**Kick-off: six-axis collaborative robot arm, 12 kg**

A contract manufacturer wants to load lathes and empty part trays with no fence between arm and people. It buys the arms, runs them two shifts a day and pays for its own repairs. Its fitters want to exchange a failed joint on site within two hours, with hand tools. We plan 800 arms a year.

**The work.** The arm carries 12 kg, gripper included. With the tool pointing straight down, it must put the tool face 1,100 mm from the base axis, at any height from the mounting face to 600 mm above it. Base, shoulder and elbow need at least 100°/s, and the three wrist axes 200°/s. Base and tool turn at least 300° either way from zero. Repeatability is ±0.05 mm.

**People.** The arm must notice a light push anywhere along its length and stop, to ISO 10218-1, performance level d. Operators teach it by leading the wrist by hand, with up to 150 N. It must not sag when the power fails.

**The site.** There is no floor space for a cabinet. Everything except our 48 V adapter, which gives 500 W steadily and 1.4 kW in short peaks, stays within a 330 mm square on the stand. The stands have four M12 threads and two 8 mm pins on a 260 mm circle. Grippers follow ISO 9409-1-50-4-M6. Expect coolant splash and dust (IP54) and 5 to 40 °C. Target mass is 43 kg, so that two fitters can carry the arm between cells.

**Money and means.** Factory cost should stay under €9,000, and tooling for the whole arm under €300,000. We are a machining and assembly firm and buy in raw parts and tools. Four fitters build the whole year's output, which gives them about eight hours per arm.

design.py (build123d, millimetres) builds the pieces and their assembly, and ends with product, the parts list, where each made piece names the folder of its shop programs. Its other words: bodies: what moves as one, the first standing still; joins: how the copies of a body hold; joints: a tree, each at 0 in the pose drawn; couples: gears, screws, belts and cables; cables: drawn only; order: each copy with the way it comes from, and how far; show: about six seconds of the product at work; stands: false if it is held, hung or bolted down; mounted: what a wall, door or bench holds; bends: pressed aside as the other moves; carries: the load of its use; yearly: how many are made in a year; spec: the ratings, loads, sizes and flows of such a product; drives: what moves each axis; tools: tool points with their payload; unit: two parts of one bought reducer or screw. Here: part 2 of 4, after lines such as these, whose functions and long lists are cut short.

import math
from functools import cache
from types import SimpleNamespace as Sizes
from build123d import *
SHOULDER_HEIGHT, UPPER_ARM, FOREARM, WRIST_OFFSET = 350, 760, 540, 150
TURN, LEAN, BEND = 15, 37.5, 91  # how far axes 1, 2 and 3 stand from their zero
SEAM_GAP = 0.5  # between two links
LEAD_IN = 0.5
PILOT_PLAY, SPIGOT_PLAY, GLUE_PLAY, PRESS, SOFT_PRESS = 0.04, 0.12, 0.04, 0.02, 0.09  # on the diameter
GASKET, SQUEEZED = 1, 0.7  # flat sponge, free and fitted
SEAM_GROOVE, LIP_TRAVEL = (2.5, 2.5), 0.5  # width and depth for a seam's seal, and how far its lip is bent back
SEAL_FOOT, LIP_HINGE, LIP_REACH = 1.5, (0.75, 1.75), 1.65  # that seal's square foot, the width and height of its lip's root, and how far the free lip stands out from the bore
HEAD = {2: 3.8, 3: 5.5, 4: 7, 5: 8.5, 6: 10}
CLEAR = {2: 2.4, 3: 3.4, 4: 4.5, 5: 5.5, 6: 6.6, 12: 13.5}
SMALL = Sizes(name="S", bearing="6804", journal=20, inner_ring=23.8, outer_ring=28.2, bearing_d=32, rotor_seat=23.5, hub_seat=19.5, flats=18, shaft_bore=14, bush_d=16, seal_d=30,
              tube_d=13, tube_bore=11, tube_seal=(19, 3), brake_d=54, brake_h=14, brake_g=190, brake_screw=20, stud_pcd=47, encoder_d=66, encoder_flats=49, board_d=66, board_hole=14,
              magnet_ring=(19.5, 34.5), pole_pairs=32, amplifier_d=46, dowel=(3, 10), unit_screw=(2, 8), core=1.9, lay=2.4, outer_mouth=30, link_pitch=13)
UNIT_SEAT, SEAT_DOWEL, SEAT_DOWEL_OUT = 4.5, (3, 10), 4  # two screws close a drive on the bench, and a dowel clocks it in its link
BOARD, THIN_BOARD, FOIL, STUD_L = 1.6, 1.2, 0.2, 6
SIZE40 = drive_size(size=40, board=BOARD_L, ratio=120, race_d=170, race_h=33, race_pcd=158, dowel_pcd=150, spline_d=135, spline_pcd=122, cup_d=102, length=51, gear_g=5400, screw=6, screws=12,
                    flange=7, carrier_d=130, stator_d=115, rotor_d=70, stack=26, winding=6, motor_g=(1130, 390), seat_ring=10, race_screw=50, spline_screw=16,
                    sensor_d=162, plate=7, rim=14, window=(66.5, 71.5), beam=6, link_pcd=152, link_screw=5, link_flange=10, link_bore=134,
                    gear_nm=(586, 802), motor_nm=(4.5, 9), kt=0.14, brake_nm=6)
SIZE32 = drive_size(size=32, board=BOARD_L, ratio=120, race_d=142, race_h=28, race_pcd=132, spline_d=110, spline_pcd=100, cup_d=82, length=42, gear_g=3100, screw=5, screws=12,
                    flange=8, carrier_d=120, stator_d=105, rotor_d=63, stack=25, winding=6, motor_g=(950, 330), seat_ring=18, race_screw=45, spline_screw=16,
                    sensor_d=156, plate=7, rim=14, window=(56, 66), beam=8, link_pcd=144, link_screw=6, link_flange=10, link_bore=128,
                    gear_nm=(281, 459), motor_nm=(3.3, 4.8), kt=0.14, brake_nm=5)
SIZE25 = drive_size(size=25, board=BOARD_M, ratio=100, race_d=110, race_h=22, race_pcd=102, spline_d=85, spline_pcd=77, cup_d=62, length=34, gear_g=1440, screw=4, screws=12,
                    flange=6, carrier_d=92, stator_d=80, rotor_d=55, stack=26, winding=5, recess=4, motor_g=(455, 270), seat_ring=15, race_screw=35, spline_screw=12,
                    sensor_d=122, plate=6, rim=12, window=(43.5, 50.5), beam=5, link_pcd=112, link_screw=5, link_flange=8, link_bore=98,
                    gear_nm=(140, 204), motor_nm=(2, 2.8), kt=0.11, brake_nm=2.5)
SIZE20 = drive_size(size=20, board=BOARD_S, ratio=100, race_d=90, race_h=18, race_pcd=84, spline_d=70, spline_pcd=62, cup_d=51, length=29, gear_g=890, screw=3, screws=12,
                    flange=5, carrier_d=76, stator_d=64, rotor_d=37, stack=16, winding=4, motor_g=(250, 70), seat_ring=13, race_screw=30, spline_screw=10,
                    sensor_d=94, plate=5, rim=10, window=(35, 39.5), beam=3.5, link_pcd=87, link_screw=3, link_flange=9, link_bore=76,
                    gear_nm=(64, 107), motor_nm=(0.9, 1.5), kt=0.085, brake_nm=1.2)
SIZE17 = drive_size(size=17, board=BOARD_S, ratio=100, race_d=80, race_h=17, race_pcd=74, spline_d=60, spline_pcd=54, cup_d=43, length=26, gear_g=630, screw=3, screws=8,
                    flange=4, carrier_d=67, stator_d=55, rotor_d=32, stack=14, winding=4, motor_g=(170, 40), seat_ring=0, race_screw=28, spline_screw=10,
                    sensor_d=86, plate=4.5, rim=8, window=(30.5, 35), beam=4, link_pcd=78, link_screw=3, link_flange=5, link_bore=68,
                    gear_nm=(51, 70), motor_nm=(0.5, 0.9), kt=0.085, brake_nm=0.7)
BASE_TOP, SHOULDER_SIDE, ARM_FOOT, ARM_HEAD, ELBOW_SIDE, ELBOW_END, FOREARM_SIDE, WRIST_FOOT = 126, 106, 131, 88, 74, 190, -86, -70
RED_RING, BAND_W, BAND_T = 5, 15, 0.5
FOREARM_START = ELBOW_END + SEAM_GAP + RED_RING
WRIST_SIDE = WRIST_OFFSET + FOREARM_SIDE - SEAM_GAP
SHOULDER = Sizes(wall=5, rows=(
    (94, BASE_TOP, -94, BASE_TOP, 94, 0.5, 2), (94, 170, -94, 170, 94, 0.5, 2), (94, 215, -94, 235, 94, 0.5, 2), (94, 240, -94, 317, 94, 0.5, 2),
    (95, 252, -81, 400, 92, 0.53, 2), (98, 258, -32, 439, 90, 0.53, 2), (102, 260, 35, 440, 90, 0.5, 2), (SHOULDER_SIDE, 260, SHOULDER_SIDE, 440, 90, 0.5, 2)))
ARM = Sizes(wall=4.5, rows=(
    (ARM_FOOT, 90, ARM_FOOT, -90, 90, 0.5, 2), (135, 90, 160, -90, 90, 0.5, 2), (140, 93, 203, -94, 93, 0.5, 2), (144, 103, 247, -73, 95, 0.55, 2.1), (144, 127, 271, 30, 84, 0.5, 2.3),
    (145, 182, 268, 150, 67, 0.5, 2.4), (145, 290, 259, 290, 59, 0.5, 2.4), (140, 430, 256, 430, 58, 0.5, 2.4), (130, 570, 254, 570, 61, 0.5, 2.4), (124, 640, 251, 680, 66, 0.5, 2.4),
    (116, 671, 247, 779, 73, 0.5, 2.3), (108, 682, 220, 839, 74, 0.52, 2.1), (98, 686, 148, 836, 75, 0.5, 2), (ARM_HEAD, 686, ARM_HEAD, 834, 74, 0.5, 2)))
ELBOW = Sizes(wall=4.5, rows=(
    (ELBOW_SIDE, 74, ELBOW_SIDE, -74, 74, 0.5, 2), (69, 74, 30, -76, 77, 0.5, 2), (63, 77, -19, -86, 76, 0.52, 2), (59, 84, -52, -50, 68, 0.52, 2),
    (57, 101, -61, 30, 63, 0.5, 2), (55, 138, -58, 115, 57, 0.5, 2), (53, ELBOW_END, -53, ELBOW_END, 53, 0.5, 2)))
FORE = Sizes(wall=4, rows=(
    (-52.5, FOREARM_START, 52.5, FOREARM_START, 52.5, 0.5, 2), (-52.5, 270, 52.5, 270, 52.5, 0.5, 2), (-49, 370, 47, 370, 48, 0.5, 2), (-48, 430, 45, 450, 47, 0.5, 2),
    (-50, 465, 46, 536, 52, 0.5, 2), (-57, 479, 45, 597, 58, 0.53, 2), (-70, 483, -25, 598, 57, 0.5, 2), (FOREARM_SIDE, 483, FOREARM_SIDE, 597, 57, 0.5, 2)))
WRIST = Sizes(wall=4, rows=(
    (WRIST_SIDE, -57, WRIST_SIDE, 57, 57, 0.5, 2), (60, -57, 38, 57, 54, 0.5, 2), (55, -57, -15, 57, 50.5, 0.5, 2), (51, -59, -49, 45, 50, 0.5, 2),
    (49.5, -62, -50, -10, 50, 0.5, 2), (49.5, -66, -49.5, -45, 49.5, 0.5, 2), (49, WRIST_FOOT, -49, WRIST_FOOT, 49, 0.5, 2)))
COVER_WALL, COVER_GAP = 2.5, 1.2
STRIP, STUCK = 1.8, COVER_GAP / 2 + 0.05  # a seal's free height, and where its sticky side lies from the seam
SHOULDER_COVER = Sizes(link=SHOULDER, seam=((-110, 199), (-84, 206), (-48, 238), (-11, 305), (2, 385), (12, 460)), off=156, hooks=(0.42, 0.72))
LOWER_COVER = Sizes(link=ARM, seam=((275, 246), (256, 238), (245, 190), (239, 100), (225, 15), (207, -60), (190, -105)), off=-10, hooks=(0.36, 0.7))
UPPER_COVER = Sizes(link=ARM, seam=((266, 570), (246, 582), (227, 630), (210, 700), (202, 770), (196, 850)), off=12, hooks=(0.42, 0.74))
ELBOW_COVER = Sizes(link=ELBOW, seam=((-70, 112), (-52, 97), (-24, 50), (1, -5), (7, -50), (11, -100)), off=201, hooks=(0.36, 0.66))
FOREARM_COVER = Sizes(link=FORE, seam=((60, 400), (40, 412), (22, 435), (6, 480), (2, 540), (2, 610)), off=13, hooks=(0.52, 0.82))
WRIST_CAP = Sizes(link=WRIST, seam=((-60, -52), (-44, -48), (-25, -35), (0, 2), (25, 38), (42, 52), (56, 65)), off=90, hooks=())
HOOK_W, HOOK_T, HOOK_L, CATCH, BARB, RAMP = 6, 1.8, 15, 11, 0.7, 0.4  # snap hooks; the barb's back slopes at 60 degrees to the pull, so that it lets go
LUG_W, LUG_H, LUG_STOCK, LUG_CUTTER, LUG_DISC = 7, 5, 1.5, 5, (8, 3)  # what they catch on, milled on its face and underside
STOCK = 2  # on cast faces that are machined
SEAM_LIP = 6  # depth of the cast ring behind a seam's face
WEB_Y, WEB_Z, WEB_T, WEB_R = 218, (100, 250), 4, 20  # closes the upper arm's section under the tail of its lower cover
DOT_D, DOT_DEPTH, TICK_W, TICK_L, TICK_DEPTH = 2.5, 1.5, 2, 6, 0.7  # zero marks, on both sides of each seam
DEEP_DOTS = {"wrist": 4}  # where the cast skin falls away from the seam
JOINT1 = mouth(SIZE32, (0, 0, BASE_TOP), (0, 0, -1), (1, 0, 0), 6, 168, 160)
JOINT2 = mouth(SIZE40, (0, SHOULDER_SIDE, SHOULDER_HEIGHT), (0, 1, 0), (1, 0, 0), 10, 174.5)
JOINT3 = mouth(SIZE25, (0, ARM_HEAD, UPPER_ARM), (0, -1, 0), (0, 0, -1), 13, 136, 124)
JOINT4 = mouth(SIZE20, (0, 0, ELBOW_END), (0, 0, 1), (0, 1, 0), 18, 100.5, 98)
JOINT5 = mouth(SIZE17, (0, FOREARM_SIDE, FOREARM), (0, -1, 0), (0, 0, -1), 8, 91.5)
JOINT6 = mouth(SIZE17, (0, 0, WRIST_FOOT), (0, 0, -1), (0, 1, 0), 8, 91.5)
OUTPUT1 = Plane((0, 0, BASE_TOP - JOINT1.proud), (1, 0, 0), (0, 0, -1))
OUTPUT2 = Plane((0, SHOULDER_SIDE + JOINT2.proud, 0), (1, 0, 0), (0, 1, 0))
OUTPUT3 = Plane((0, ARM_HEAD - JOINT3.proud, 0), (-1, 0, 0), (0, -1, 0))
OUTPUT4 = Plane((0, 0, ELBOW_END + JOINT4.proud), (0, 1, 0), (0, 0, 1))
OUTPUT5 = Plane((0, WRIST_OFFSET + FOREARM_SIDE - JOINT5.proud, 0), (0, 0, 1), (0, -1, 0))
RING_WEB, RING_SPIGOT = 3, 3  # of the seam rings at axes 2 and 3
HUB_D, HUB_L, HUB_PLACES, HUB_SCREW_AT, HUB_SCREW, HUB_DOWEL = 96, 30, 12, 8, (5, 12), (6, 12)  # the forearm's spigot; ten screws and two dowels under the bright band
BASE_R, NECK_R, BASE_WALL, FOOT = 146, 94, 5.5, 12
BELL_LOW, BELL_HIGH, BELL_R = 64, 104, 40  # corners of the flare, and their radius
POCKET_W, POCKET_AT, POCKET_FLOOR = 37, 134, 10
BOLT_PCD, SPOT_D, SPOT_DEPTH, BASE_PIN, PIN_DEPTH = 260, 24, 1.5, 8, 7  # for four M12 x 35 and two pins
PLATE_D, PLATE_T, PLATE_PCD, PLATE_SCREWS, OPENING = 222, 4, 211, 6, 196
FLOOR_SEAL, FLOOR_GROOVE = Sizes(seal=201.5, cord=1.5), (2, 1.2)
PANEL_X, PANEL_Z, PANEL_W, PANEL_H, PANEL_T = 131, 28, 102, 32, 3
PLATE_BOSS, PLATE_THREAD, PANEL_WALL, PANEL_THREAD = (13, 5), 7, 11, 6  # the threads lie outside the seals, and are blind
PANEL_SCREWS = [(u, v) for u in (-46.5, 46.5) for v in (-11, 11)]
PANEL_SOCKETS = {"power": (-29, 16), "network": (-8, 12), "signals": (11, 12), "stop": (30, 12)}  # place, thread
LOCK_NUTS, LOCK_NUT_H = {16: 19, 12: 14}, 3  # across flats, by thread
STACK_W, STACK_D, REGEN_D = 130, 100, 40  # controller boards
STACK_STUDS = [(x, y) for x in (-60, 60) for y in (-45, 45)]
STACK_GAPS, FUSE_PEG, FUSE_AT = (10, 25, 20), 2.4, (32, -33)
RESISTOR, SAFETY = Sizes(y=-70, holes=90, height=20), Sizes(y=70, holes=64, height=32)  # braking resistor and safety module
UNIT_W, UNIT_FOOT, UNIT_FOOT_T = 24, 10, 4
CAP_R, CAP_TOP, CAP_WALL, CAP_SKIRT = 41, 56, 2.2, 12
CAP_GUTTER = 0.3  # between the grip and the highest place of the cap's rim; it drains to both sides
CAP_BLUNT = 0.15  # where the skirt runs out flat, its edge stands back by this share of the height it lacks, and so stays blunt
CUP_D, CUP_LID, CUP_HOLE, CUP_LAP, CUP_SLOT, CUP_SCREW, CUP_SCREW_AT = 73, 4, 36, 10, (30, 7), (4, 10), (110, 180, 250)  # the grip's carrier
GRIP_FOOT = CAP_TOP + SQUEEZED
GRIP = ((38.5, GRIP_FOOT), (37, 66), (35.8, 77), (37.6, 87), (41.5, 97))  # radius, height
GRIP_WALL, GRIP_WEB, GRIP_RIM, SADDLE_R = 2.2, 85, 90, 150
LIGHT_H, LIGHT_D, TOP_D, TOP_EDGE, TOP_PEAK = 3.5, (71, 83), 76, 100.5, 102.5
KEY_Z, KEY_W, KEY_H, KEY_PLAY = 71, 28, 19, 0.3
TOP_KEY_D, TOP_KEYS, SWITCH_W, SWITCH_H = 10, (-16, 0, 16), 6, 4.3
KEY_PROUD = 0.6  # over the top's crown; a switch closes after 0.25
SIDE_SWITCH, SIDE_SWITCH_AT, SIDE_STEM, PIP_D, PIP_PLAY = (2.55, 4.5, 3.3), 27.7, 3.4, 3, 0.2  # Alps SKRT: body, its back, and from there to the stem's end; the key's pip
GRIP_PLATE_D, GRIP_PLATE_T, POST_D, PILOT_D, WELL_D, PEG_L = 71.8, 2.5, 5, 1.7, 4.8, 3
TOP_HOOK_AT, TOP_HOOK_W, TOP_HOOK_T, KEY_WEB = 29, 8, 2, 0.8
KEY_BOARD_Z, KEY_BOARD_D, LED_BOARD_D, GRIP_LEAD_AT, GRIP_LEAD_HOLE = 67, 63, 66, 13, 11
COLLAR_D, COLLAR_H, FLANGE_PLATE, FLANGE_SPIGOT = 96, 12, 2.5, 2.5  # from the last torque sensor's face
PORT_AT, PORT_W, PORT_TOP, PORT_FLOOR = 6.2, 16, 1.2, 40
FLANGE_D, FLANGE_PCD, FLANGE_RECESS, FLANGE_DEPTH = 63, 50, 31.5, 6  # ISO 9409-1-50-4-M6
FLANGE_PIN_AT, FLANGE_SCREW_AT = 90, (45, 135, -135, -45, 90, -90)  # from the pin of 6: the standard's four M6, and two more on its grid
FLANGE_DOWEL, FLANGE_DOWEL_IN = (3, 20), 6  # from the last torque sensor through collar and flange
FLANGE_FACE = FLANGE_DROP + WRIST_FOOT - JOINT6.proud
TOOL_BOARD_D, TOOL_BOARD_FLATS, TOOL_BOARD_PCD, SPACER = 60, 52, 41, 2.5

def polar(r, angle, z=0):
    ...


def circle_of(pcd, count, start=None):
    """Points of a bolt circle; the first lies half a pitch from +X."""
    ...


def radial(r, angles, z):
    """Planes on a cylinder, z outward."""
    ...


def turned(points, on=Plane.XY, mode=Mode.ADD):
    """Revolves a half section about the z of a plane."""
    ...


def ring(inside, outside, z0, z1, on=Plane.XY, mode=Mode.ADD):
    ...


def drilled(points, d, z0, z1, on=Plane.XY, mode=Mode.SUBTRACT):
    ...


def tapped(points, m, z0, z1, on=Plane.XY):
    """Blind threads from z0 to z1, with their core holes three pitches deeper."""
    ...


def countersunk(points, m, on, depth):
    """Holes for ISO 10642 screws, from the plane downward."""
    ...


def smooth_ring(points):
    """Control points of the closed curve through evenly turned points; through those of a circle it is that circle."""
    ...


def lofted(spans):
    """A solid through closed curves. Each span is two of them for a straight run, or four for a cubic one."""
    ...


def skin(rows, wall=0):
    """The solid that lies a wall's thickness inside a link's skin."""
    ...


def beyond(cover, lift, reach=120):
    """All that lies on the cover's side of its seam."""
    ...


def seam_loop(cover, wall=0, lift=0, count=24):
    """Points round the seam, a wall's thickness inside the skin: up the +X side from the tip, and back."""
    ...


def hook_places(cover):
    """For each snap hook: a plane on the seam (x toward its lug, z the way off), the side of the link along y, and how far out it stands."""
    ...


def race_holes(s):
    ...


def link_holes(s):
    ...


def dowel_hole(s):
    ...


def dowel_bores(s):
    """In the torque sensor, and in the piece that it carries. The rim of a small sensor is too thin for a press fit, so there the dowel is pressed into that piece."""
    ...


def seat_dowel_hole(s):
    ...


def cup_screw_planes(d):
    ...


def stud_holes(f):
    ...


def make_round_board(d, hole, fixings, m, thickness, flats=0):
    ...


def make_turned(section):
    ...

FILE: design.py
def make_standoff(length, stud=STUD_L):
    """M3, male and female."""
    with BuildPart() as standoff:
        with BuildSketch():
            RegularPolygon(HEAD[3] / 2, 6, major_radius=False)
        extrude(amount=length)
        ring(0, 3, -stud, 0)
        drilled([(0, 0)], 3, length, length - STUD_L - 0.5)
    return standoff.part


def make_dowel(d, length):
    with BuildPart() as dowel:
        turned([(0, 0), (d / 2, 0, d / 10), (d / 2, length, d / 10), (0, length)])
    return dowel.part


def make_o_ring(joint):
    with BuildPart() as seal:
        Torus(joint.seal / 2, joint.cord / 2)
    return seal.part


def make_lock_nut(thread, flats):
    with BuildPart() as nut:
        with BuildSketch():
            RegularPolygon(flats / 2, 6, major_radius=False)
            Circle(thread / 2, mode=Mode.SUBTRACT)
        extrude(amount=LOCK_NUT_H)
    return nut.part


def make_socket(thread, reach, depth):
    """A round panel socket that screws in from outside; z = 0 is the panel's face. It is sold with an O-ring under its collar"""
    r = thread / 2
    with BuildPart() as socket:
        turned([(0, -depth), (r, -depth, LEAD_IN), (r, 0), (r + 0.8, 0), (r + 0.8, 2), (r, 2), (r, reach, 0.3), (r - 1.2, reach), (r - 1.2, 2), (0, 2)])
        drilled(circle_of(0.4 * thread, 4), thread / 12, 2, reach - 1, mode=Mode.ADD)
    return socket.part


# ================================================================ Cast links
def seat_depth(joint):
    return joint.sink + joint.s.race_h + joint.s.flange


def seat_bore(joint):
    """Steps (diameter, depth) of the bore that takes a drive from the seam side."""
    s = joint.s
    return [(joint.wide, joint.sink + s.race_h)] * (joint.wide > 0) + [(s.race_d + SPIGOT_PLAY, seat_depth(joint)), (s.carrier_d + 1, seat_depth(joint) + s.seat_ring + 8)]


def bored(steps, on, lead_in=LEAD_IN):
    """A stepped bore down from a face, with a lead-in."""
    side = [(steps[0][0] / 2 + lead_in, 0), (steps[0][0] / 2, -lead_in)]
    for (d, depth), (after, _) in zip(steps, steps[1:] + [(0, 0)]):
        side += [(d / 2, -depth), (after / 2, -depth)]
    return turned([(0, 1), (side[0][0], 1), *side], on, Mode.SUBTRACT)


def seat_rings(joint, outside, root=4):
    """The metal that a link's core leaves for a drive: a ring at the seam, and one to screw it to, which thickens by root toward the wall.."""
    s, seat = joint.s, seat_depth(joint)
    lip, bore, body, pilot = seat_bore(joint)[0][0] / 2 - STOCK, s.race_d / 2 - STOCK, s.carrier_d / 2 - STOCK + 0.5, s.flange + STOCK - seat
    screw_ring = [(bore, STOCK - seat), (body, STOCK - seat), (body, -seat - s.seat_ring)]
    if outside - bore > 17:  # cored out between the two
        turned([(lip, 5), (lip, -SEAM_LIP), (outside - 1, -SEAM_LIP - 3), (outside, -SEAM_LIP - 3), (outside, 5)], joint.face, Mode.SUBTRACT)
        turned([(outside, pilot + 2), (bore, pilot - 1), *screw_ring, (outside, -seat - s.seat_ring, 4)], joint.face, Mode.SUBTRACT)
    else:
        turned([(lip, 5), *[(lip, pilot + 2), (bore, pilot)] * (lip > bore), *screw_ring, (outside, -seat - s.seat_ring - root), (outside, 5)], joint.face, Mode.SUBTRACT)


def seal_groove(joint, face):
    width, depth = SEAM_GROOVE
    ring(joint.seal - width, joint.seal + width, -depth, 1, face, Mode.SUBTRACT)


def seam_seal_section(joint):
    """z = 0 is the groove's floor. As on a V-ring, the lip hinges at the inner edge of a stiff foot; it folds into the groove, clear of the groove's outer edge."""
    r, top = (joint.seal - SEAM_GROOVE[0] + SPIGOT_PLAY) / 2, SEAM_GROOVE[1] + SEAM_GAP + LIP_TRAVEL
    (hinge, hinge_at), tip = LIP_HINGE, r + LIP_REACH
    return [(r, 0), (r + SEAL_FOOT, 0), (r + SEAL_FOOT + 0.05, SEAL_FOOT), (r + hinge, hinge_at), (tip, top - 0.7), (tip - 0.3, top), (tip - 0.55, top), (r + 0.05, hinge_at + 0.55)]


def make_seam_seal(joint):
    """55 Shore. Its foot is bonded to the groove's floor. Its greased lip is drawn into the face across the seam, follows the seam's tolerance, and drags with about 0.5 Nm at the shoulder and 0.15 at the wrist.."""
    return make_turned(seam_seal_section(joint))


def race_thread(s):
    return s.race_screw - s.race_h - s.flange + 2


def machine_seat(joint):
    bored(seat_bore(joint), joint.face)
    if joint.wide:
        bored([(joint.s.race_d + SPIGOT_PLAY, joint.s.flange)], joint.face.offset(joint.s.flange - seat_depth(joint)))
    if joint is not JOINT4:  # whose seal lies in the red ring
        seal_groove(joint, joint.face)
    tapped(race_holes(joint.s), joint.s.screw, -seat_depth(joint), -seat_depth(joint) - race_thread(joint.s), joint.face)
    drilled(seat_dowel_hole(joint.s), SEAT_DOWEL[0] - PRESS, 0, SEAT_DOWEL_OUT - SEAT_DOWEL[1], joint.face.offset(-seat_depth(joint)))


def lip_ring(joint, outside):
    """The wrist drives go in through the cover's opening, and down a funnel onto a lip at the seam.."""
    s = joint.s
    lip, bore = s.spline_d / 2 + 1 - STOCK, s.race_d / 2 - STOCK
    turned([(lip, 5), (outside, 5), (outside, -joint.sink - 10), (bore + 2 * STOCK, -joint.sink - 7.5), (bore, -joint.sink - 3.5), (bore, -joint.sink - STOCK), (lip, -joint.sink - STOCK)],
           joint.face, Mode.SUBTRACT)


def machine_lip(joint):
    s = joint.s
    ring(0, s.spline_d + 2, 1, -joint.sink, joint.face, Mode.SUBTRACT)
    ring(0, s.race_d + SPIGOT_PLAY, -joint.sink, -joint.sink - 12, joint.face, Mode.SUBTRACT)
    seal_groove(joint, joint.face)
    drilled(race_holes(s), s.screw, 1, -joint.sink, joint.face)
    drilled(seat_dowel_hole(s), SEAT_DOWEL[0] - PRESS, 1, -joint.sink, joint.face)


def flange_ring(s, on, face, outside):
    """The flange by which a link is bolted to a torque sensor."""
    back, bore = max(face, 0) + s.link_flange + STOCK, s.link_bore / 2 - STOCK
    front = [(bore, face - 5)] if face > 0 else [(bore, -STOCK), (s.sensor_d / 2 - STOCK, -STOCK), (s.sensor_d / 2 - STOCK, face - 5)]
    turned([*front, (outside, face - 5), (outside, back), (bore, back)], on, Mode.SUBTRACT)


def flange_bore(s, face):
    back = max(face, 0) + s.link_flange + STOCK + 1
    return [(s.link_bore, back - face)] if face > 0 else [(s.sensor_d + SPIGOT_PLAY, -face), (s.link_bore, back - face)]


def facing_out(on, face):
    return Plane(on.offset(face).origin, on.x_dir, -on.z_dir)


def head_circle(s):
    return s.link_pcd + HEAD[s.link_screw] + 1.5


def machine_flange(s, on, face):
    heads = max(face, 0) + s.link_flange
    bored(flange_bore(s, face), facing_out(on, face))
    drilled(link_holes(s), CLEAR[s.link_screw], face, heads, on)
    ring(0, head_circle(s), heads, heads + STOCK + 3, on, Mode.SUBTRACT)
    drilled(dowel_hole(s), dowel_bores(s)[1], face, heads, on)


def cast_lugs(cover):
    """A block at each snap hook, from the wall inward.."""
    for plane, side, reach in hook_places(cover):
        with BuildSketch(plane.offset(-CATCH - LUG_STOCK)) as block:
            with Locations(((LUG_W - 1) / 2, plane.y_dir.X * side * (reach - HOOK_W + 15))):
                Rectangle(LUG_W + 1, 30)
        extrude(block.sketch, LUG_STOCK + LUG_H, mode=Mode.SUBTRACT)


def lug_cuts(plane, side, reach):
    """For a lug's face and for its underside: the cutter's diameter, its path, the height of its tip, and how high it cuts."""
    path = lambda end: [(0.1 - LUG_CUTTER / 2, plane.y_dir.X * side * y) for y in (reach - HOOK_W - LUG_CUTTER, end)]
    disc, width = LUG_DISC
    return (LUG_CUTTER, path(reach + 0.2), -CATCH - 0.5, LUG_H + 1), (disc, path(reach - 1), -CATCH - width, width)


def machine_cover_seat(cover):
    add(beyond(cover, -COVER_GAP / 2), mode=Mode.SUBTRACT)
    for plane, side, reach in hook_places(cover) if cover.hooks else ():
        for d, (start, end), z, height in lug_cuts(plane, side, reach):
            with BuildSketch(plane.offset(z)) as cut:
                SlotCenterPoint(((start[0] + end[0]) / 2, (start[1] + end[1]) / 2), end, d)
            extrude(cut.sketch, height, mode=Mode.SUBTRACT)


# With an axis at its zero, the two marks at its seam face each other. A dot: its place, and the way in. A tick: where it starts on the seam's edge, the way in, and the way along.
DOTS = {"shoulder": (((90, SHOULDER_SIDE - 4, SHOULDER_HEIGHT), (-1, 0, 0)),), "upper arm": (((74, ARM_HEAD + 4, UPPER_ARM), (-1, 0, 0)),),
        "forearm": (((0, 52.4, FOREARM_START + BAND_W + 4), (0, -1, 0)), ((57, FOREARM_SIDE + 4, FOREARM), (-1, 0, 0))), "wrist": (((-57, WRIST_SIDE - 3, 0), (1, 0, 0)),),
        "Shoulder ring": (((90, 0, SEAM_GAP - JOINT2.proud + 4), (-1, 0, 0)),), "Elbow ring": (((-74, 0, SEAM_GAP - JOINT3.proud + 4), (1, 0, 0)),),
        "Tool collar": (((0, COLLAR_D / 2, SEAM_GAP - JOINT6.proud + 4), (0, -1, 0)),)}
TICKS = {"base": ((0, NECK_R, BASE_TOP - SEAM_GAP), (0, -1, 0), (0, 0, -1)), "shoulder": ((0, NECK_R, BASE_TOP), (0, -1, 0), (0, 0, 1)),
         "elbow": ((0, 53, ELBOW_END), (0, -1, 0), (0, 0, -1)), "wrist": ((49, 0, WRIST_FOOT), (-1, 0, 0), (0, 0, 1))}


def zero_marks(link):
    for at, way in DOTS.get(link, ()):
        drilled([(0, 0)], DOT_D, -2, DEEP_DOTS.get(link, DOT_DEPTH), Plane(at, z_dir=way))
    if link in TICKS:
        with BuildSketch(Plane(*TICKS[link])) as tick:
            SlotCenterPoint((-TICK_W, 0), (TICK_DEPTH - TICK_W / 2, 0), TICK_W)
        extrude(tick.sketch, TICK_L, mode=Mode.SUBTRACT)


@cache
def shoulder_core():
    with BuildPart() as core:
        add(skin(SHOULDER.rows, SHOULDER.wall))
        seat_rings(JOINT1, 91)
        seat_rings(JOINT2, 90, -1)
        cast_lugs(SHOULDER_COVER)
    return core.part


def make_shoulder():
    with BuildPart() as shoulder:
        add(skin(SHOULDER.rows))
        add(shoulder_core(), mode=Mode.SUBTRACT)
        machine_cover_seat(SHOULDER_COVER)
        machine_seat(JOINT1)
        machine_seat(JOINT2)
        zero_marks("shoulder")
    return shoulder.part


def arm_web():
    """From side to side, and up to the arm's back. The cables run under it, and the cover's hooks end above it.."""
    with BuildSketch(Plane.YZ) as web:
        with BuildLine():
            FilletPolyline((WEB_Y, WEB_Z[0]), (WEB_Y, WEB_Z[1]), (WEB_Y + 3 * WEB_R, WEB_Z[1]), radius=WEB_R)
        trace(line_width=WEB_T)
    return extrude(web.sketch, ARM.rows[0][4], both=True, mode=Mode.SUBTRACT)


@cache
def upper_arm_core():
    with BuildPart() as core:
        add(skin(ARM.rows, ARM.wall))
        flange_ring(SIZE40, OUTPUT2, RING_WEB, 120)
        seat_rings(JOINT3, 72.5)
        arm_web()
        cast_lugs(LOWER_COVER)
        cast_lugs(UPPER_COVER)
    return core.part


def make_upper_arm():
    with BuildPart() as arm:
        add(skin(ARM.rows))
        add(upper_arm_core(), mode=Mode.SUBTRACT)
        machine_cover_seat(LOWER_COVER)
        machine_cover_seat(UPPER_COVER)
        machine_flange(SIZE40, OUTPUT2, RING_WEB)
        machine_seat(JOINT3)
        zero_marks("upper arm")
    return arm.part


@cache
def elbow_core():
    with BuildPart() as core:
        add(skin(ELBOW.rows, ELBOW.wall))
        flange_ring(SIZE25, OUTPUT3, RING_WEB, 90)
        seat_rings(JOINT4, 59)
        cast_lugs(ELBOW_COVER)
    return core.part


def make_elbow():
    with BuildPart() as elbow:
        add(skin(ELBOW.rows))
        add(elbow_core(), mode=Mode.SUBTRACT)
        machine_cover_seat(ELBOW_COVER)
        machine_flange(SIZE25, OUTPUT3, RING_WEB)
        machine_seat(JOINT4)
        zero_marks("elbow")
    return elbow.part


FOREARM_FACE = Plane((0, 0, FOREARM_START), OUTPUT4.x_dir, (0, 0, -1))
BAND_D, BAND_SPRING, HUB_HEADS, HUB_DEPTH = 104.4, 0.04, 51.8, HUB_L + 0.5


def hub_planes(r):
    """Where the screws under the band sit, and where the two dowels do."""
    planes = radial(r, [90 + k * 360 / HUB_PLACES for k in range(HUB_PLACES)], FOREARM_START + HUB_SCREW_AT)
    return [plane for k, plane in enumerate(planes) if k % (HUB_PLACES // 2)], planes[::HUB_PLACES // 2]


@cache
def forearm_core():
    with BuildPart() as core:
        add(skin(FORE.rows, FORE.wall))
        turned([(HUB_D / 2 - STOCK, 5), (60, 5), (60, -HUB_L - 20), (HUB_D / 2 - STOCK, -HUB_L - 3)], FOREARM_FACE, Mode.SUBTRACT)
        lip_ring(JOINT5, 70)
        cast_lugs(FOREARM_COVER)
    return core.part


def make_forearm():
    with BuildPart() as forearm:
        add(skin(FORE.rows))
        add(forearm_core(), mode=Mode.SUBTRACT)
        machine_cover_seat(FOREARM_COVER)
        bored([(HUB_D, HUB_DEPTH)], FOREARM_FACE)
        ring(BAND_D, BAND_D + 10, 1, -BAND_W - 0.1, FOREARM_FACE, Mode.SUBTRACT)
        screw_planes, dowel_planes = hub_planes(HUB_HEADS)
        for plane in screw_planes:
            countersunk([(0, 0)], HUB_SCREW[0], plane, 5)
        for plane in dowel_planes:
            drilled([(0, 0)], HUB_DOWEL[0], 1, -5, plane)
        machine_lip(JOINT5)
        zero_marks("forearm")
    return forearm.part


WRIST_FLANGE = SEAM_GAP - JOINT5.proud


@cache
def wrist_core():
    with BuildPart() as core:
        add(skin(WRIST.rows, WRIST.wall))
        flange_ring(SIZE17, OUTPUT5, WRIST_FLANGE, 80)
        lip_ring(JOINT6, 70)
    return core.part


def make_wrist_housing():
    with BuildPart() as wrist:
        add(skin(WRIST.rows))
        add(wrist_core(), mode=Mode.SUBTRACT)
        machine_cover_seat(WRIST_CAP)
        machine_flange(SIZE17, OUTPUT5, WRIST_FLANGE)
        machine_lip(JOINT6)
        zero_marks("wrist")
    return wrist.part


# ================================================================ Covers
def across(plane, side, start):
    """A plane square to X at a hook: x toward the lug, y the way off."""
    return Plane(plane.origin + Vector(side * start, 0, 0), plane.x_dir, plane.x_dir.cross(plane.z_dir))


def hook_ribs(cover):
    """The ribs on which the snap hooks stand.."""
    with BuildPart() as ribs:
        for plane, side, reach in hook_places(cover):
            for height, draft in ((-4, 0), (86, 0.9)):
                with BuildSketch(plane.offset(height)):
                    with Locations(((BARB + 0.1 - HOOK_T) / 2, plane.y_dir.X * side * (reach - HOOK_W + 15))):
                        Rectangle(HOOK_T + BARB + 0.1 + 2 * draft, 30 + 2 * draft)
            loft()
    return ribs.part


def hooks(cover):
    with BuildPart() as blades:
        for plane, side, reach in hook_places(cover):
            with BuildSketch(across(plane, side, reach - HOOK_W)):
                with BuildLine():
                    Polyline((0, 4), (0, 0.06 - CATCH), (BARB + 0.1, -CATCH - RAMP), (BARB + 0.1, -CATCH - 1), (-0.3, -HOOK_L), (0.3 - HOOK_T, -HOOK_L), (-HOOK_T, 4), close=True)
                make_face()
            extrude(amount=HOOK_W, dir=(side, 0, 0))
    return blades.part


def cover_room(cover):
    with BuildPart() as room:
        add(skin(cover.link.rows, COVER_WALL))
        add(hook_ribs(cover), mode=Mode.SUBTRACT)
    return room.part


def make_cover(cover):
    """The outer corner of a link's skin."""
    with BuildPart() as shell:
        add(skin(cover.link.rows))
        add(cover_room(cover), mode=Mode.SUBTRACT)
        add(beyond(cover, COVER_GAP / 2), mode=Mode.INTERSECT)
        add(hooks(cover))
    return shell.part


def make_cover_seal(cover):
    """Sponge strip, stuck round the cover's rim.."""
    with BuildPart() as strip:
        add(beyond(cover, STUCK - STRIP))
        add(beyond(cover, STUCK, 130), mode=Mode.SUBTRACT)
        add(skin(cover.link.rows, 0.6), mode=Mode.INTERSECT)
        add(skin(cover.link.rows, COVER_WALL), mode=Mode.SUBTRACT)
    return strip.part


@cache
def cap_body(wall):
    """The wrist cap, or its room: a drum whose skirt flares out to the seam."""
    loop, ways = seam_loop(WRIST_CAP, count=120), [Vector(polar(1, angle)) for angle in range(0, 360, 30)]
    rim = [max(loop, key=lambda p: Vector(p.X, p.Y, 0).normalized().dot(way)) for way in ways]
    drop, levels = 0.5 * wall, []
    for way, p in zip(ways, rim):
        back = 0 if wall else CAP_BLUNT * max(0, p.Z + CAP_SKIRT - CAP_TOP)
        foot, rise = math.hypot(p.X, p.Y) - 1.3 * wall - back, min(CAP_SKIRT, CAP_TOP - 3 - p.Z)
        steps = ((foot + 0.2, -60), (foot, p.Z + min(2.5, rise - 1) - drop), (CAP_R - wall + 0.012 * (CAP_TOP - p.Z - rise), p.Z + rise - drop), (CAP_R - wall, CAP_TOP - 2 - drop), (CAP_R - 2 - drop, CAP_TOP - wall))
        if p.Z > CAP_TOP:  # toward the forearm the seam stands higher than the drum, and the top runs out to it over the seal
            steps = (steps[0], *[(r, CAP_TOP - wall - dip) for (r, _), dip in zip(steps[1:], (0, CAP_GUTTER, CAP_GUTTER / 2, 0))])
        levels.append([way * r + Vector(0, 0, z) for r, z in steps])
    curves = [smooth_ring(list(points)) for points in zip(*levels)]
    return lofted(list(zip(curves, curves[1:])))


CAP_SCREWS = [(y, x) for x, y in stud_holes(SMALL)]
GRIP_POSTS = [(x, -y) for x, y in CAP_SCREWS]


CUP_FOOT, CUP_TOP = SIZE17.carrier_rear + CUP_LAP, JOINT6.zero.origin.Z - CAP_TOP + CAP_WALL


def cup_section():
    """In the frame of drive 6."""
    bore, r = (SIZE17.carrier_d + SPIGOT_PLAY) / 2, CUP_D / 2
    return [(bore, CUP_FOOT, 1), (r, CUP_FOOT, LEAD_IN), (r, CUP_TOP, LEAD_IN), (CUP_HOLE / 2, CUP_TOP, LEAD_IN), (CUP_HOLE / 2, CUP_TOP + CUP_LID), (bore, CUP_TOP + CUP_LID)]


CUP_SIDE = Plane((CUP_D / 2, 0, CUP_TOP + CUP_LID + 1), (0, 0, 1), (1, 0, 0))
CUP_SLOT_L = CUP_FOOT - CUP_SIDE.origin.Z + 2 * CUP_SLOT[1]

def make_grip_carrier():
    """A cup over the back of drive 6, which takes the hand's force past the boards. It is slotted for the cables.."""
    with BuildPart() as cup:
        turned(cup_section())
        with BuildSketch(CUP_SIDE):
            with Locations((CUP_SLOT_L / 2, 0)):
                RectangleRounded(CUP_SLOT_L, *CUP_SLOT)
        extrude(amount=-CUP_D / 4, mode=Mode.SUBTRACT)
        drilled(stud_holes(SMALL), 3, CUP_TOP, CUP_TOP + CUP_LID)
        for plane in cup_screw_planes(CUP_D):
            countersunk([(0, 0)], CUP_SCREW[0], plane, 5)
    return cup.part


def make_wrist_cap():
    with BuildPart() as cap:
        add(cap_body(0))
        add(cap_body(CAP_WALL), mode=Mode.SUBTRACT)
        add(beyond(WRIST_CAP, COVER_GAP / 2), mode=Mode.INTERSECT)
        drilled(CAP_SCREWS, CLEAR[3], CAP_TOP - 5, CAP_TOP + 1)
        drilled([(0, -GRIP_LEAD_AT)], GRIP_LEAD_HOLE, CAP_TOP - 5, CAP_TOP + 1)
    return cap.part


# ================================================================ Rings between the links
def seam_ring_section(joint, d):
    """z = 0 is the torque sensor's face."""
    s, back, spigot = joint.s, SEAM_GAP - joint.proud, (joint.s.link_bore - SPIGOT_PLAY) / 2
    return [(spigot - 3, 0, LEAD_IN), (spigot - 3, RING_WEB + RING_SPIGOT, LEAD_IN), (spigot, RING_WEB + RING_SPIGOT, LEAD_IN), (spigot, RING_WEB), (d / 2, RING_WEB, 0.7), (d / 2, back, 0.7),
            ((s.sensor_d + SPIGOT_PLAY) / 2, back, LEAD_IN), ((s.sensor_d + SPIGOT_PLAY) / 2, 0)]


SEAM_RINGS = {"Shoulder ring": (JOINT2, 180), "Elbow ring": (JOINT3, 148)}


def make_seam_ring(name):
    """Covers a torque sensor, and centres the next link on it."""
    joint, d = SEAM_RINGS[name]
    with BuildPart() as cover:
        turned(seam_ring_section(joint, d))
        drilled(link_holes(joint.s), CLEAR[joint.s.link_screw], 0, RING_WEB)
        drilled(dowel_hole(joint.s), joint.s.frame.dowel[0] + PRESS, 0, RING_WEB)
        zero_marks(name)
    return cover.part


RED_D, HUB_BACK = 106, SEAM_GAP - JOINT4.proud
HUB_FRONT, HUB_DOWEL_DEPTH = HUB_BACK + RED_RING + HUB_L, SMALL.dowel[1] / 2 + 1
RED_FACE = facing_out(Plane.XY, HUB_BACK)


def red_ring_section():
    bore, pilot, spigot = SIZE20.link_bore / 2, (SIZE20.sensor_d + SPIGOT_PLAY) / 2, (HUB_D - PILOT_PLAY) / 2
    return [(bore, 0, LEAD_IN), (bore, HUB_FRONT, LEAD_IN), (spigot, HUB_FRONT, LEAD_IN), (spigot, HUB_BACK + RED_RING), (RED_D / 2, HUB_BACK + RED_RING, 0.3), (RED_D / 2, HUB_BACK, 0.3),
            (pilot, HUB_BACK, LEAD_IN), (pilot, 0)]


def red_ring_planes():
    return [[Plane(OUTPUT4.location.inverse() * plane.location) for plane in planes] for planes in hub_planes(HUB_D / 2)]


def make_red_ring():
    """The hub that joins the forearm to drive 4; its rim is the red ring."""
    with BuildPart() as hub:
        turned(red_ring_section())
        seal_groove(JOINT4, RED_FACE)
        drilled(link_holes(SIZE20), CLEAR[3], 0, HUB_FRONT)
        drilled(link_holes(SIZE20), 6, SIZE20.link_flange, HUB_FRONT)
        drilled(dowel_hole(SIZE20), dowel_bores(SIZE20)[1], 0, HUB_DOWEL_DEPTH)
        for planes, d in zip(red_ring_planes(), (HUB_SCREW[0], HUB_DOWEL[0] - PRESS)):
            for plane in planes:
                drilled([(0, 0)], d, 1, -12, plane)
    return hub.part


BAND_ARC = 359.5


def make_band():
    """A sprung strip over the forearm's screws; its slit lies at the back."""
    with BuildPart() as band:
        with BuildSketch(Plane.XZ.rotated((0, 0, (360 - BAND_ARC) / 2))) as strip:
            with Locations((BAND_D / 2 - BAND_SPRING, 0)):
                Rectangle(BAND_T, BAND_W, align=Align.MIN)
        revolve(strip.sketch, Axis.Z, BAND_ARC)
    return band.part


# ================================================================ Base
BASE_FACE = SEAM_GAP - JOINT1.proud
PANEL = Plane((PANEL_X, 0, PANEL_Z), (0, 1, 0), (1, 0, 0))
BOLTS, PINS, PLATE_HOLES = circle_of(BOLT_PCD, 4), circle_of(BOLT_PCD, 2), circle_of(PLATE_PCD, PLATE_SCREWS)
FLOOR_TOP = PLATE_T + 0.5
WINDOW_W, WINDOW_H, WINDOW_R, GASKET_W = 82, 20, 4.5, 3  # behind the panel
GASKET_SEAT = WINDOW_W + 2 * GASKET_W, WINDOW_H + 2 * GASKET_W, WINDOW_R + GASKET_W


def bell(wall, bottom, top):
    """The base's flare, a wall's thickness inside its skin."""
    drop = 0.48 * wall
    with BuildPart() as body:
        with BuildSketch(Plane.XZ) as half:
            with BuildLine():
                Polyline((0, bottom), (BASE_R - wall, bottom), (BASE_R - wall - 1.3, BELL_LOW - drop), (NECK_R - wall + 0.5, BELL_HIGH - drop), (NECK_R - wall, top), (0, top), close=True)
            make_face()
            for z, radius in ((BELL_LOW, BELL_R - wall), (BELL_HIGH, BELL_R + wall)):
                fillet(half.vertices().filter_by_position(Axis.Y, z - drop - 0.1, z - drop + 0.1), radius)
        revolve(axis=Axis.Z)
    return body.part


def bolt_pockets(wall, floor):
    with BuildSketch(Plane.XY.offset(floor)) as pockets:
        with PolarLocations(POCKET_AT + 15, 4, 45):
            SlotCenterToCenter(30, POCKET_W + 2 * wall)
    return extrude(pockets.sketch, BELL_HIGH - floor, taper=-1.2, mode=Mode.SUBTRACT)


@cache
def base_core():
    with BuildPart() as core:
        add(bell(BASE_WALL, FOOT, BASE_TOP))
        ring(0, 400, OUTPUT1.origin.Z - SIZE32.link_flange - STOCK, BASE_TOP + 1, mode=Mode.SUBTRACT)
        bolt_pockets(BASE_WALL, 0)
        with BuildSketch(Plane.XY.offset(FOOT - 1)):
            with Locations(*PLATE_HOLES):
                Circle(PLATE_BOSS[0] / 2)
        extrude(amount=PLATE_BOSS[1] + 1, taper=3, mode=Mode.SUBTRACT)
        with BuildSketch(PANEL.offset(-PANEL_WALL)):
            Rectangle(PANEL_W + 10, PANEL_H + 10)
        extrude(amount=40, mode=Mode.SUBTRACT)
        turned([(0, -STOCK), (OPENING / 2, -STOCK), (OPENING / 2, FOOT + 1), (0, FOOT + 1)])
    return core.part


@cache
def base_skin(bottom=0, top=BASE_TOP - SEAM_GAP):
    with BuildPart() as outside:
        add(bell(0, bottom, top))
        bolt_pockets(0, POCKET_FLOOR)
    return outside.part


def make_base():
    with BuildPart() as base:
        add(base_skin())
        add(base_core(), mode=Mode.SUBTRACT)
        machine_flange(SIZE32, OUTPUT1, BASE_FACE)
        zero_marks("base")
        bored([(PLATE_D + 0.4, FLOOR_TOP)], Plane.XY.rotated((180, 0, 0)))
        ring(FLOOR_SEAL.seal - FLOOR_GROOVE[0], FLOOR_SEAL.seal + FLOOR_GROOVE[0], 0, FLOOR_TOP + FLOOR_GROOVE[1], mode=Mode.SUBTRACT)
        tapped(PLATE_HOLES, 4, FLOOR_TOP, FLOOR_TOP + PLATE_THREAD)
        drilled(BOLTS, CLEAR[12], 0, POCKET_FLOOR)
        drilled(BOLTS, SPOT_D, POCKET_FLOOR - SPOT_DEPTH, POCKET_FLOOR + 1)
        drilled(PINS, BASE_PIN, 0, PIN_DEPTH)
        with BuildSketch(PANEL):
            RectangleRounded(PANEL_W + 1, PANEL_H + 1, 4.5)
        extrude(amount=20, mode=Mode.SUBTRACT)
        with BuildSketch(PANEL):
            RectangleRounded(*GASKET_SEAT)
        extrude(amount=-SQUEEZED, mode=Mode.SUBTRACT)
        with BuildSketch(PANEL):
            RectangleRounded(WINDOW_W, WINDOW_H, WINDOW_R)
        extrude(amount=-PANEL_WALL - 1, mode=Mode.SUBTRACT)
        tapped(PANEL_SCREWS, 3, 0, -PANEL_THREAD, PANEL)
    return base.part


UNIT_HOLES = [(side * unit.holes / 2, unit.y) for unit in (RESISTOR, SAFETY) for side in (-1, 1)]


def make_floor_plate():
    """Closes the base, carries the controller and takes its heat. z = 0 is its top.."""
    with BuildPart() as plate:
        with BuildSketch():
            Circle(PLATE_D / 2)
        extrude(amount=-PLATE_T)
        countersunk([(x, -y) for x, y in PLATE_HOLES], 4, Plane((0, 0, -PLATE_T), (1, 0, 0), (0, 0, -1)), PLATE_T)
        drilled(STACK_STUDS + UNIT_HOLES, 3, 0, -PLATE_T)
    return plate.part


def make_connector_panel():
    with BuildPart() as panel:
        with BuildSketch():
            RectangleRounded(PANEL_W, PANEL_H, 4)
        extrude(amount=PANEL_T)
        drilled(PANEL_SCREWS, CLEAR[3], 0, PANEL_T)
        for at, thread in PANEL_SOCKETS.values():
            drilled([(at, 0)], thread, 0, PANEL_T)
    return panel.part


GRIP_GASKET = 72, 78


def make_panel_gasket():
    """Lies in a recess, so that the panel is screwed down on metal.."""
    with BuildPart() as gasket:
        with BuildSketch():
            RectangleRounded(*GASKET_SEAT)
            RectangleRounded(WINDOW_W, WINDOW_H, WINDOW_R, mode=Mode.SUBTRACT)
        extrude(amount=GASKET)
    return gasket.part


REGEN_STUDS = STACK_STUDS[:2]


def make_stack_board(studs, width):
    """A board of the controller, from the stack's -X edge.."""
    with BuildPart() as board:
        with BuildSketch():
            with Locations(((width - STACK_W) / 2, 0)):
                RectangleRounded(width, STACK_D, 3)
            with Locations(*studs):
                Circle(1.6, mode=Mode.SUBTRACT)
        extrude(amount=BOARD)
    return board.part


def make_power_board():
    """With a hole for the fuse holder's peg.."""
    with BuildPart() as board:
        add(make_stack_board(STACK_STUDS, STACK_W))
        drilled([FUSE_AT], FUSE_PEG, 0, BOARD)
    return board.part


def make_side_unit(size):
    """The braking resistor or the safety module, with a foot at each end.."""
    with BuildPart() as unit:
        Box(size.holes + UNIT_FOOT, UNIT_W, UNIT_FOOT_T, align=(Align.CENTER, Align.CENTER, Align.MIN))
        Box(size.holes - UNIT_FOOT, UNIT_W, size.height, align=(Align.CENTER, Align.CENTER, Align.MIN))
        drilled(circle_of(size.holes, 2, 0), CLEAR[3], 0, UNIT_FOOT_T)
    return unit.part


# ================================================================ Grip
def saddle(z):
    """All above the grip's wavy rim, whose lowest line lies at z."""
    with BuildPart() as above:
        with BuildSketch(Plane.XZ):
            with Locations((0, z + SADDLE_R)):
                Circle(SADDLE_R)
        extrude(amount=70, both=True)
    return above.part


def waisted(inset):
    """The grip's outer form, that far inside its skin."""
    with BuildPart() as body:
        with BuildSketch(Plane.XZ):
            with BuildLine():
                side = Spline(*[(r - inset, z) for r, z in GRIP])
                Polyline(side @ 1, (0, GRIP[-1][1]), (0, GRIP_FOOT), side @ 0)
            make_face()
        revolve(axis=Axis.Z)
    return body.part


def key_oval(grow, sides=(1, -1)):
    """Through the grip's side, drawn wider outward."""
    with BuildPart() as oval:
        for side in sides:
            for x, draft in ((24, 0), (44, 0.5)):
                with BuildSketch(Plane((side * x, 0, KEY_Z), (0, 1, 0), (side, 0, 0))):
                    Ellipse(KEY_W / 2 + grow + draft, KEY_H / 2 + grow + draft)
            loft()
    return oval.part


GRIP_BORE = GRIP_PLATE_D / 2 + 0.3
GRIP_WAIST = [(GRIP_BORE - 0.1, CAP_TOP + 3.5), (34.6, 66), (33.7, 74), (33.4, GRIP_WEB - GRIP_WALL)]
GRIP_LOW_ROOM = [(0, GRIP_FOOT), (GRIP_BORE, GRIP_FOOT), *GRIP_WAIST, (0, GRIP_WEB - GRIP_WALL)]
GRIP_HIGH_ROOM = [(0, GRIP_WEB), (34.6, GRIP_WEB), (36.4, GRIP_RIM), (39.2, GRIP[-1][1]), (0, GRIP[-1][1])]
LED_LEAD, WELL_FOOT = (0, GRIP_LEAD_AT), KEY_BOARD_Z + THIN_BOARD
WELL_FLOOR = WELL_FOOT + 2
WELL = [(0, WELL_FOOT), (WELL_D / 2 + 1.1, WELL_FOOT), (WELL_D / 2 + 1.4, GRIP_WEB - 1), (0, GRIP_WEB - 1)]
WELL_BORE = [(0, WELL_FOOT), (CLEAR[2] / 2, WELL_FOOT), (CLEAR[2] / 2, WELL_FLOOR), (WELL_D / 2 - 0.12, WELL_FLOOR), (WELL_D / 2, GRIP_WEB - PEG_L), (WELL_D / 2, GRIP_WEB), (0, GRIP_WEB)]


def at_posts(section):
    """The same turned form at each of the grip's three screws.."""
    with BuildPart() as forms:
        for at in GRIP_POSTS:
            turned(section, Plane.XY.shift_origin((*at, 0)))
    return forms.part


HOOK_SLOT = TOP_HOOK_T + BARB + 0.4, TOP_HOOK_W + 0.6


def hook_slots():
    """Where the top's two hooks pass the web.."""
    with BuildPart() as slots:
        with BuildSketch(Plane.XY.offset(GRIP_WEB)):
            with PolarLocations(TOP_HOOK_AT + 0.1 - HOOK_SLOT[0] / 2, 2):
                Rectangle(*HOOK_SLOT)
        extrude(amount=-GRIP_WALL)
    return slots.part


def make_grip_shell():
    with BuildPart() as shell:
        add(waisted(0))
        turned(GRIP_LOW_ROOM, mode=Mode.SUBTRACT)
        turned(GRIP_HIGH_ROOM, mode=Mode.SUBTRACT)
        add(saddle(GRIP_RIM), mode=Mode.SUBTRACT)
        add(key_oval(0), mode=Mode.SUBTRACT)
        add(at_posts(WELL))
        add(at_posts(WELL_BORE), mode=Mode.SUBTRACT)
        add(hook_slots(), mode=Mode.SUBTRACT)
        drilled([LED_LEAD], GRIP_LEAD_HOLE, GRIP_WEB - GRIP_WALL, GRIP_WEB)
    return shell.part


def make_led_board():
    """Notched for the hooks.."""
    with BuildPart() as board:
        add(make_round_board(LED_BOARD_D, 0, GRIP_POSTS, WELL_D + 0.5, THIN_BOARD))
        with BuildSketch():
            with PolarLocations(TOP_HOOK_AT - HOOK_SLOT[0] + 6, 2):
                RectangleRounded(12, HOOK_SLOT[1] + 1, 1)
        extrude(amount=THIN_BOARD, mode=Mode.SUBTRACT)
    return board.part


LIGHT_TOP, LIGHT_LIP = GRIP_RIM + LIGHT_H, TOP_D + 2.6
LIGHT_SECTION = [(LIGHT_D[0] / 2 + 0.4, GRIP_RIM - 1), (LIGHT_D[1] / 2, GRIP_RIM - 1), (LIGHT_D[1] / 2 - 0.4, TOP_PEAK), (LIGHT_D[0] / 2 + 0.8, TOP_PEAK)]


def over_light_rim():
    """All above the light rim, with the rebate in which the top's seal lies.."""
    with BuildPart() as room:
        ring(0, LIGHT_LIP, GRIP_RIM, TOP_PEAK)
        add(saddle(LIGHT_TOP - COVER_GAP), mode=Mode.INTERSECT)
        add(saddle(LIGHT_TOP))
    return room.part


def make_light_rim():
    with BuildPart() as rim:
        turned(LIGHT_SECTION)
        add(saddle(GRIP_RIM), mode=Mode.INTERSECT)
        add(over_light_rim(), mode=Mode.SUBTRACT)
    return rim.part


def make_grip_top_seal():
    """Sponge strip, stuck under the top's rim.."""
    with BuildPart() as strip:
        ring(TOP_D - 3, TOP_D + 1, GRIP_RIM, TOP_PEAK)
        add(saddle(LIGHT_TOP + 0.05 - STRIP), mode=Mode.INTERSECT)
        add(saddle(LIGHT_TOP + 0.05), mode=Mode.SUBTRACT)
    return strip.part


def top_dome(wall):
    with BuildPart() as dome:
        with BuildSketch(Plane.XZ) as half:
            with BuildLine():
                crown = TangentArc((0, TOP_PEAK - wall), (TOP_D / 2 - wall, TOP_EDGE - wall), tangent=(1, 0))
                Polyline(crown @ 1, (TOP_D / 2 - wall + 1.5, GRIP_RIM), (0, GRIP_RIM), crown @ 0)
            make_face()
            fillet(half.vertices().filter_by_position(Axis.Y, TOP_EDGE - wall - 0.1, TOP_EDGE - wall + 0.1), 2.5 - wall)
        revolve(axis=Axis.Z)
    return dome.part


PEG_TIP, PEG_SEAT = GRIP_WEB - PEG_L, GRIP_WEB + THIN_BOARD
PEG = [(0, TOP_EDGE), (WELL_D / 2 + 1.1, TOP_EDGE), (WELL_D / 2 + 0.9, PEG_SEAT), (WELL_D / 2 + 0.25, PEG_SEAT), (WELL_D / 2 + 0.22, GRIP_WEB), (WELL_D / 2 - 0.1, GRIP_WEB), (WELL_D / 2 - 0.12, PEG_TIP, 0.3), (1.3, PEG_TIP), (1.1, TOP_EDGE - 1), (0, TOP_EDGE - 1)]


def top_key_holes():
    with BuildPart() as holes:
        drilled([(x, 0) for x in TOP_KEYS], TOP_KEY_D + 2 * KEY_PLAY, TOP_EDGE - 3, TOP_PEAK + 1, mode=Mode.ADD)
    return holes.part


TOP_CATCH, TOP_HOOK_ROOT = GRIP_WEB - GRIP_WALL, LIGHT_TOP - 0.5


def hook_width():
    """A bar along X with the hooks' drafted sides."""
    with BuildPart() as bar:
        with BuildSketch(Plane.YZ):
            with BuildLine():
                Polyline(*[(side * (TOP_HOOK_W / 2 + draft), z) for side, draft, z in ((-1, -0.2, KEY_Z), (1, -0.2, KEY_Z), (1, 0.3, TOP_PEAK), (-1, 0.3, TOP_PEAK))], close=True)
            make_face()
        extrude(amount=TOP_D, both=True)
    return bar.part


def top_hooks():
    """They catch under the grip's web, and let go when the top is prised up.."""
    x, barb, back, tip = TOP_HOOK_AT, TOP_HOOK_AT + BARB + 0.1, TOP_HOOK_AT - TOP_HOOK_T, TOP_CATCH - 3.5
    with BuildPart() as blades:
        with BuildSketch(Plane.XZ):
            with BuildLine():
                Polyline((barb + 0.1, TOP_EDGE), (barb, TOP_HOOK_ROOT), (x, TOP_HOOK_ROOT), (x, TOP_CATCH + 0.06), (barb, TOP_CATCH - RAMP), (barb, TOP_CATCH - 1), (x - 0.3, tip), (back + 0.3, tip), (back, TOP_EDGE), close=True)
            make_face()
        extrude(amount=TOP_HOOK_W, both=True)
        mirror(about=Plane.YZ)
        add(hook_width(), mode=Mode.INTERSECT)
    return blades.part


def make_grip_top():
    with BuildPart() as top:
        add(top_dome(0))
        add(top_dome(2), mode=Mode.SUBTRACT)
        add(saddle(LIGHT_TOP), mode=Mode.INTERSECT)
        add(at_posts(PEG))
        add(top_hooks())
        add(top_key_holes(), mode=Mode.SUBTRACT)
    return top.part


KEY_FOOT = GRIP_WEB + THIN_BOARD + SWITCH_H
PAD_UNDER = TOP_PEAK - 4
TOP_KEY_SECTION = [(0, KEY_FOOT), (1.8, KEY_FOOT), (2.2, PAD_UNDER), (TOP_KEY_D / 2, PAD_UNDER), (TOP_KEY_D / 2 - 0.1, TOP_PEAK + KEY_PROUD, 0.5), (0, TOP_PEAK + KEY_PROUD)]


def make_keypad():
    """Three keys on one thin web, whose rim is bonded under the grip's top."""
    with BuildPart() as pad:
        with BuildSketch(Plane.XZ):
            with BuildLine():
                crown = ThreePointArc((2 - TOP_D / 2, TOP_EDGE - 2), (0, TOP_PEAK - 2), (TOP_D / 2 - 2, TOP_EDGE - 2))
                Polyline(crown @ 1, (TOP_D / 2 - 2, GRIP_RIM), (2 - TOP_D / 2, GRIP_RIM), crown @ 0)
            make_face()
        extrude(amount=TOP_KEY_D, both=True)
        with BuildSketch(Plane.XY.offset(PAD_UNDER)):
            SlotCenterToCenter(TOP_KEYS[-1] - TOP_KEYS[0], TOP_KEY_D + 7)
        extrude(amount=TOP_PEAK - PAD_UNDER, mode=Mode.INTERSECT)
        with BuildSketch(Plane.XY.offset(PAD_UNDER + KEY_WEB)):
            SlotCenterToCenter(TOP_KEYS[-1] - TOP_KEYS[0], TOP_KEY_D + 5)
        extrude(amount=TOP_PEAK - PAD_UNDER, mode=Mode.SUBTRACT)
        for x in TOP_KEYS:
            turned(TOP_KEY_SECTION, Plane.XY.shift_origin((x, 0, 0)))
    return pad.part


def make_top_switch():
    with BuildPart() as switch:
        Box(SWITCH_W, SWITCH_W, SWITCH_H - 0.8, align=(Align.CENTER, Align.CENTER, Align.MIN))
        ring(0, 3.5, 0, SWITCH_H)
    return switch.part


def make_side_switch():
    """Its plunger points along +X."""
    with BuildPart() as switch:
        Box(*SIDE_SWITCH, align=(Align.MIN, Align.CENTER, Align.MIN))
        ring(0, 2, 0, SIDE_STEM, Plane.YZ.shift_origin((0, 0, SIDE_SWITCH[2] / 2)))
    return switch.part


KEY_BACK = [(0, CAP_TOP), (33.2, CAP_TOP), (31.6, GRIP_WEB), (0, GRIP_WEB)]


def make_side_key():
    """An enabling key; its flange is bonded behind the grip's wall, and its pip stands before the switch."""
    with BuildPart() as flange:
        add(key_oval(1.5, (1,)))
        turned([(0, CAP_TOP), *[(r + 0.05, z) for r, z in GRIP_WAIST], (0, GRIP_WEB - GRIP_WALL)], mode=Mode.INTERSECT)
    with BuildPart() as key:
        add(key_oval(-KEY_PLAY, (1,)))
        add(waisted(-0.5), mode=Mode.INTERSECT)
        add(flange.part)
        turned(KEY_BACK, mode=Mode.SUBTRACT)
        pip = SIDE_SWITCH_AT + SIDE_STEM + PIP_PLAY
        turned([(0, pip), (PIP_D / 2 - 0.1, pip), (PIP_D / 2, pip + 2), (0, pip + 2)], Plane.YZ.shift_origin((0, 0, WELL_FOOT + SIDE_SWITCH[2] / 2 + PIP_PLAY)))
    return key.part


PLATE_TOP = CAP_TOP + GRIP_PLATE_T
POST = [(0, PLATE_TOP - 1), (POST_D / 2 + 0.2, PLATE_TOP - 1), (POST_D / 2, KEY_BOARD_Z), (PILOT_D / 2 + 0.05, KEY_BOARD_Z), (PILOT_D / 2 - 0.05, PLATE_TOP), (0, PLATE_TOP)]


def make_grip_plate():
    """Clamps the wrist cap, centres the grip, and takes its screws.."""
    with BuildPart() as plate:
        turned([(0, CAP_TOP), (GRIP_PLATE_D / 2, CAP_TOP), (GRIP_PLATE_D / 2 - 0.1, PLATE_TOP, LEAD_IN), (0, PLATE_TOP)])
        add(at_posts(POST))
        drilled(CAP_SCREWS, CLEAR[3], CAP_TOP, PLATE_TOP)
        drilled([(0, -GRIP_LEAD_AT)], GRIP_LEAD_HOLE, CAP_TOP, PLATE_TOP)
    return plate.part


# ================================================================ Tool end: z = 0 is the last torque sensor's face, +z toward the tool
PORT = Plane((0, -PORT_FLOOR, PORT_AT), (1, 0, 0), (0, -1, 0))
PORT_CORNER = 2.5
TOOL_HOLES, TOOL_PIN = ([polar(FLANGE_PCD / 2, FLANGE_PIN_AT + angle)[:2] for angle in angles] for angles in (FLANGE_SCREW_AT, (0,)))
TOOL_BOARD_HOLES = circle_of(TOOL_BOARD_PCD, 2, 30)
TOOL_BOARD_FIXINGS = [(x, -y) for x, y in TOOL_BOARD_HOLES]  # the board lies face up
FLANGE_BACK = COLLAR_H - FLANGE_SPIGOT
TOOL_BOARD_FACE = FLANGE_BACK - SPACER - THIN_BOARD


def port_pocket(top, bottom):
    with BuildSketch(Plane.XY.offset(top)) as pocket:
        with Locations((0, -PORT_FLOOR - 10)):
            RectangleRounded(PORT_W, 20, PORT_CORNER)
    return extrude(pocket.sketch, bottom - top, mode=Mode.SUBTRACT)


def collar_section():
    back, pilot, bore = SEAM_GAP - JOINT6.proud, (SIZE17.sensor_d + SPIGOT_PLAY) / 2, SIZE17.link_bore / 2
    return [(bore, 0, LEAD_IN), (bore, COLLAR_H, LEAD_IN), (COLLAR_D / 2, COLLAR_H, 0.3), (COLLAR_D / 2, back, LEAD_IN), (pilot, back, LEAD_IN), (pilot, 0)]


def make_tool_collar():
    with BuildPart() as collar:
        turned(collar_section())
        port_pocket(PORT_TOP, COLLAR_H)
        drilled([(0, 0)], 8, 0, -8, PORT)  # M8 x 1
        drilled(link_holes(SIZE17), CLEAR[3], 0, COLLAR_H)
        drilled(dowel_hole(SIZE17), dowel_bores(SIZE17)[1], 0, COLLAR_H)
        zero_marks("Tool collar")
    return collar.part


def tool_flange_section():
    spigot, plate = (SIZE17.link_bore - SPIGOT_PLAY) / 2, COLLAR_H + FLANGE_PLATE
    return [(0, FLANGE_FACE - FLANGE_DEPTH), (FLANGE_RECESS / 2, FLANGE_FACE - FLANGE_DEPTH), (FLANGE_RECESS / 2, FLANGE_FACE, LEAD_IN), (FLANGE_D / 2, FLANGE_FACE, LEAD_IN), (FLANGE_D / 2, plate),
            (COLLAR_D / 2 - 0.5, plate, 1), (COLLAR_D / 2 - 0.5, COLLAR_H), (spigot, COLLAR_H), (spigot, FLANGE_BACK, LEAD_IN), (0, FLANGE_BACK)]


def make_tool_flange():
    """ISO 9409-1-50-4-M6, with two more threads."""
    with BuildPart() as flange:
        turned(tool_flange_section())
        port_pocket(COLLAR_H, COLLAR_H + FLANGE_PLATE)
        countersunk(link_holes(SIZE17), 3, Plane.XY.offset(COLLAR_H + FLANGE_PLATE), FLANGE_PLATE)
        drilled(dowel_hole(SIZE17), FLANGE_DOWEL[0] + PRESS, COLLAR_H, COLLAR_H + FLANGE_PLATE)
        drilled(TOOL_HOLES, 6, FLANGE_FACE, FLANGE_FACE - 8)
        drilled(TOOL_HOLES, 5, FLANGE_FACE, FLANGE_FACE - 9.6)
        drilled(TOOL_PIN, 6, FLANGE_FACE, FLANGE_FACE - 7)
        tapped(TOOL_BOARD_HOLES, 2, FLANGE_BACK, FLANGE_BACK + 5)
    return flange.part


def make_tool_board():
    return make_round_board(TOOL_BOARD_D, 0, TOOL_BOARD_FIXINGS, 2, THIN_BOARD, TOOL_BOARD_FLATS)


# ================================================================ Where everything goes
UPPER = Pos(0, 0, SHOULDER_HEIGHT) * Rot(0, -LEAN, 0)
FOREARM_AT = UPPER * Pos(0, 0, UPPER_ARM) * Rot(0, -BEND, 0)
HAND = Pos((FOREARM_AT * Pos(0, -WRIST_OFFSET, FOREARM)).position)
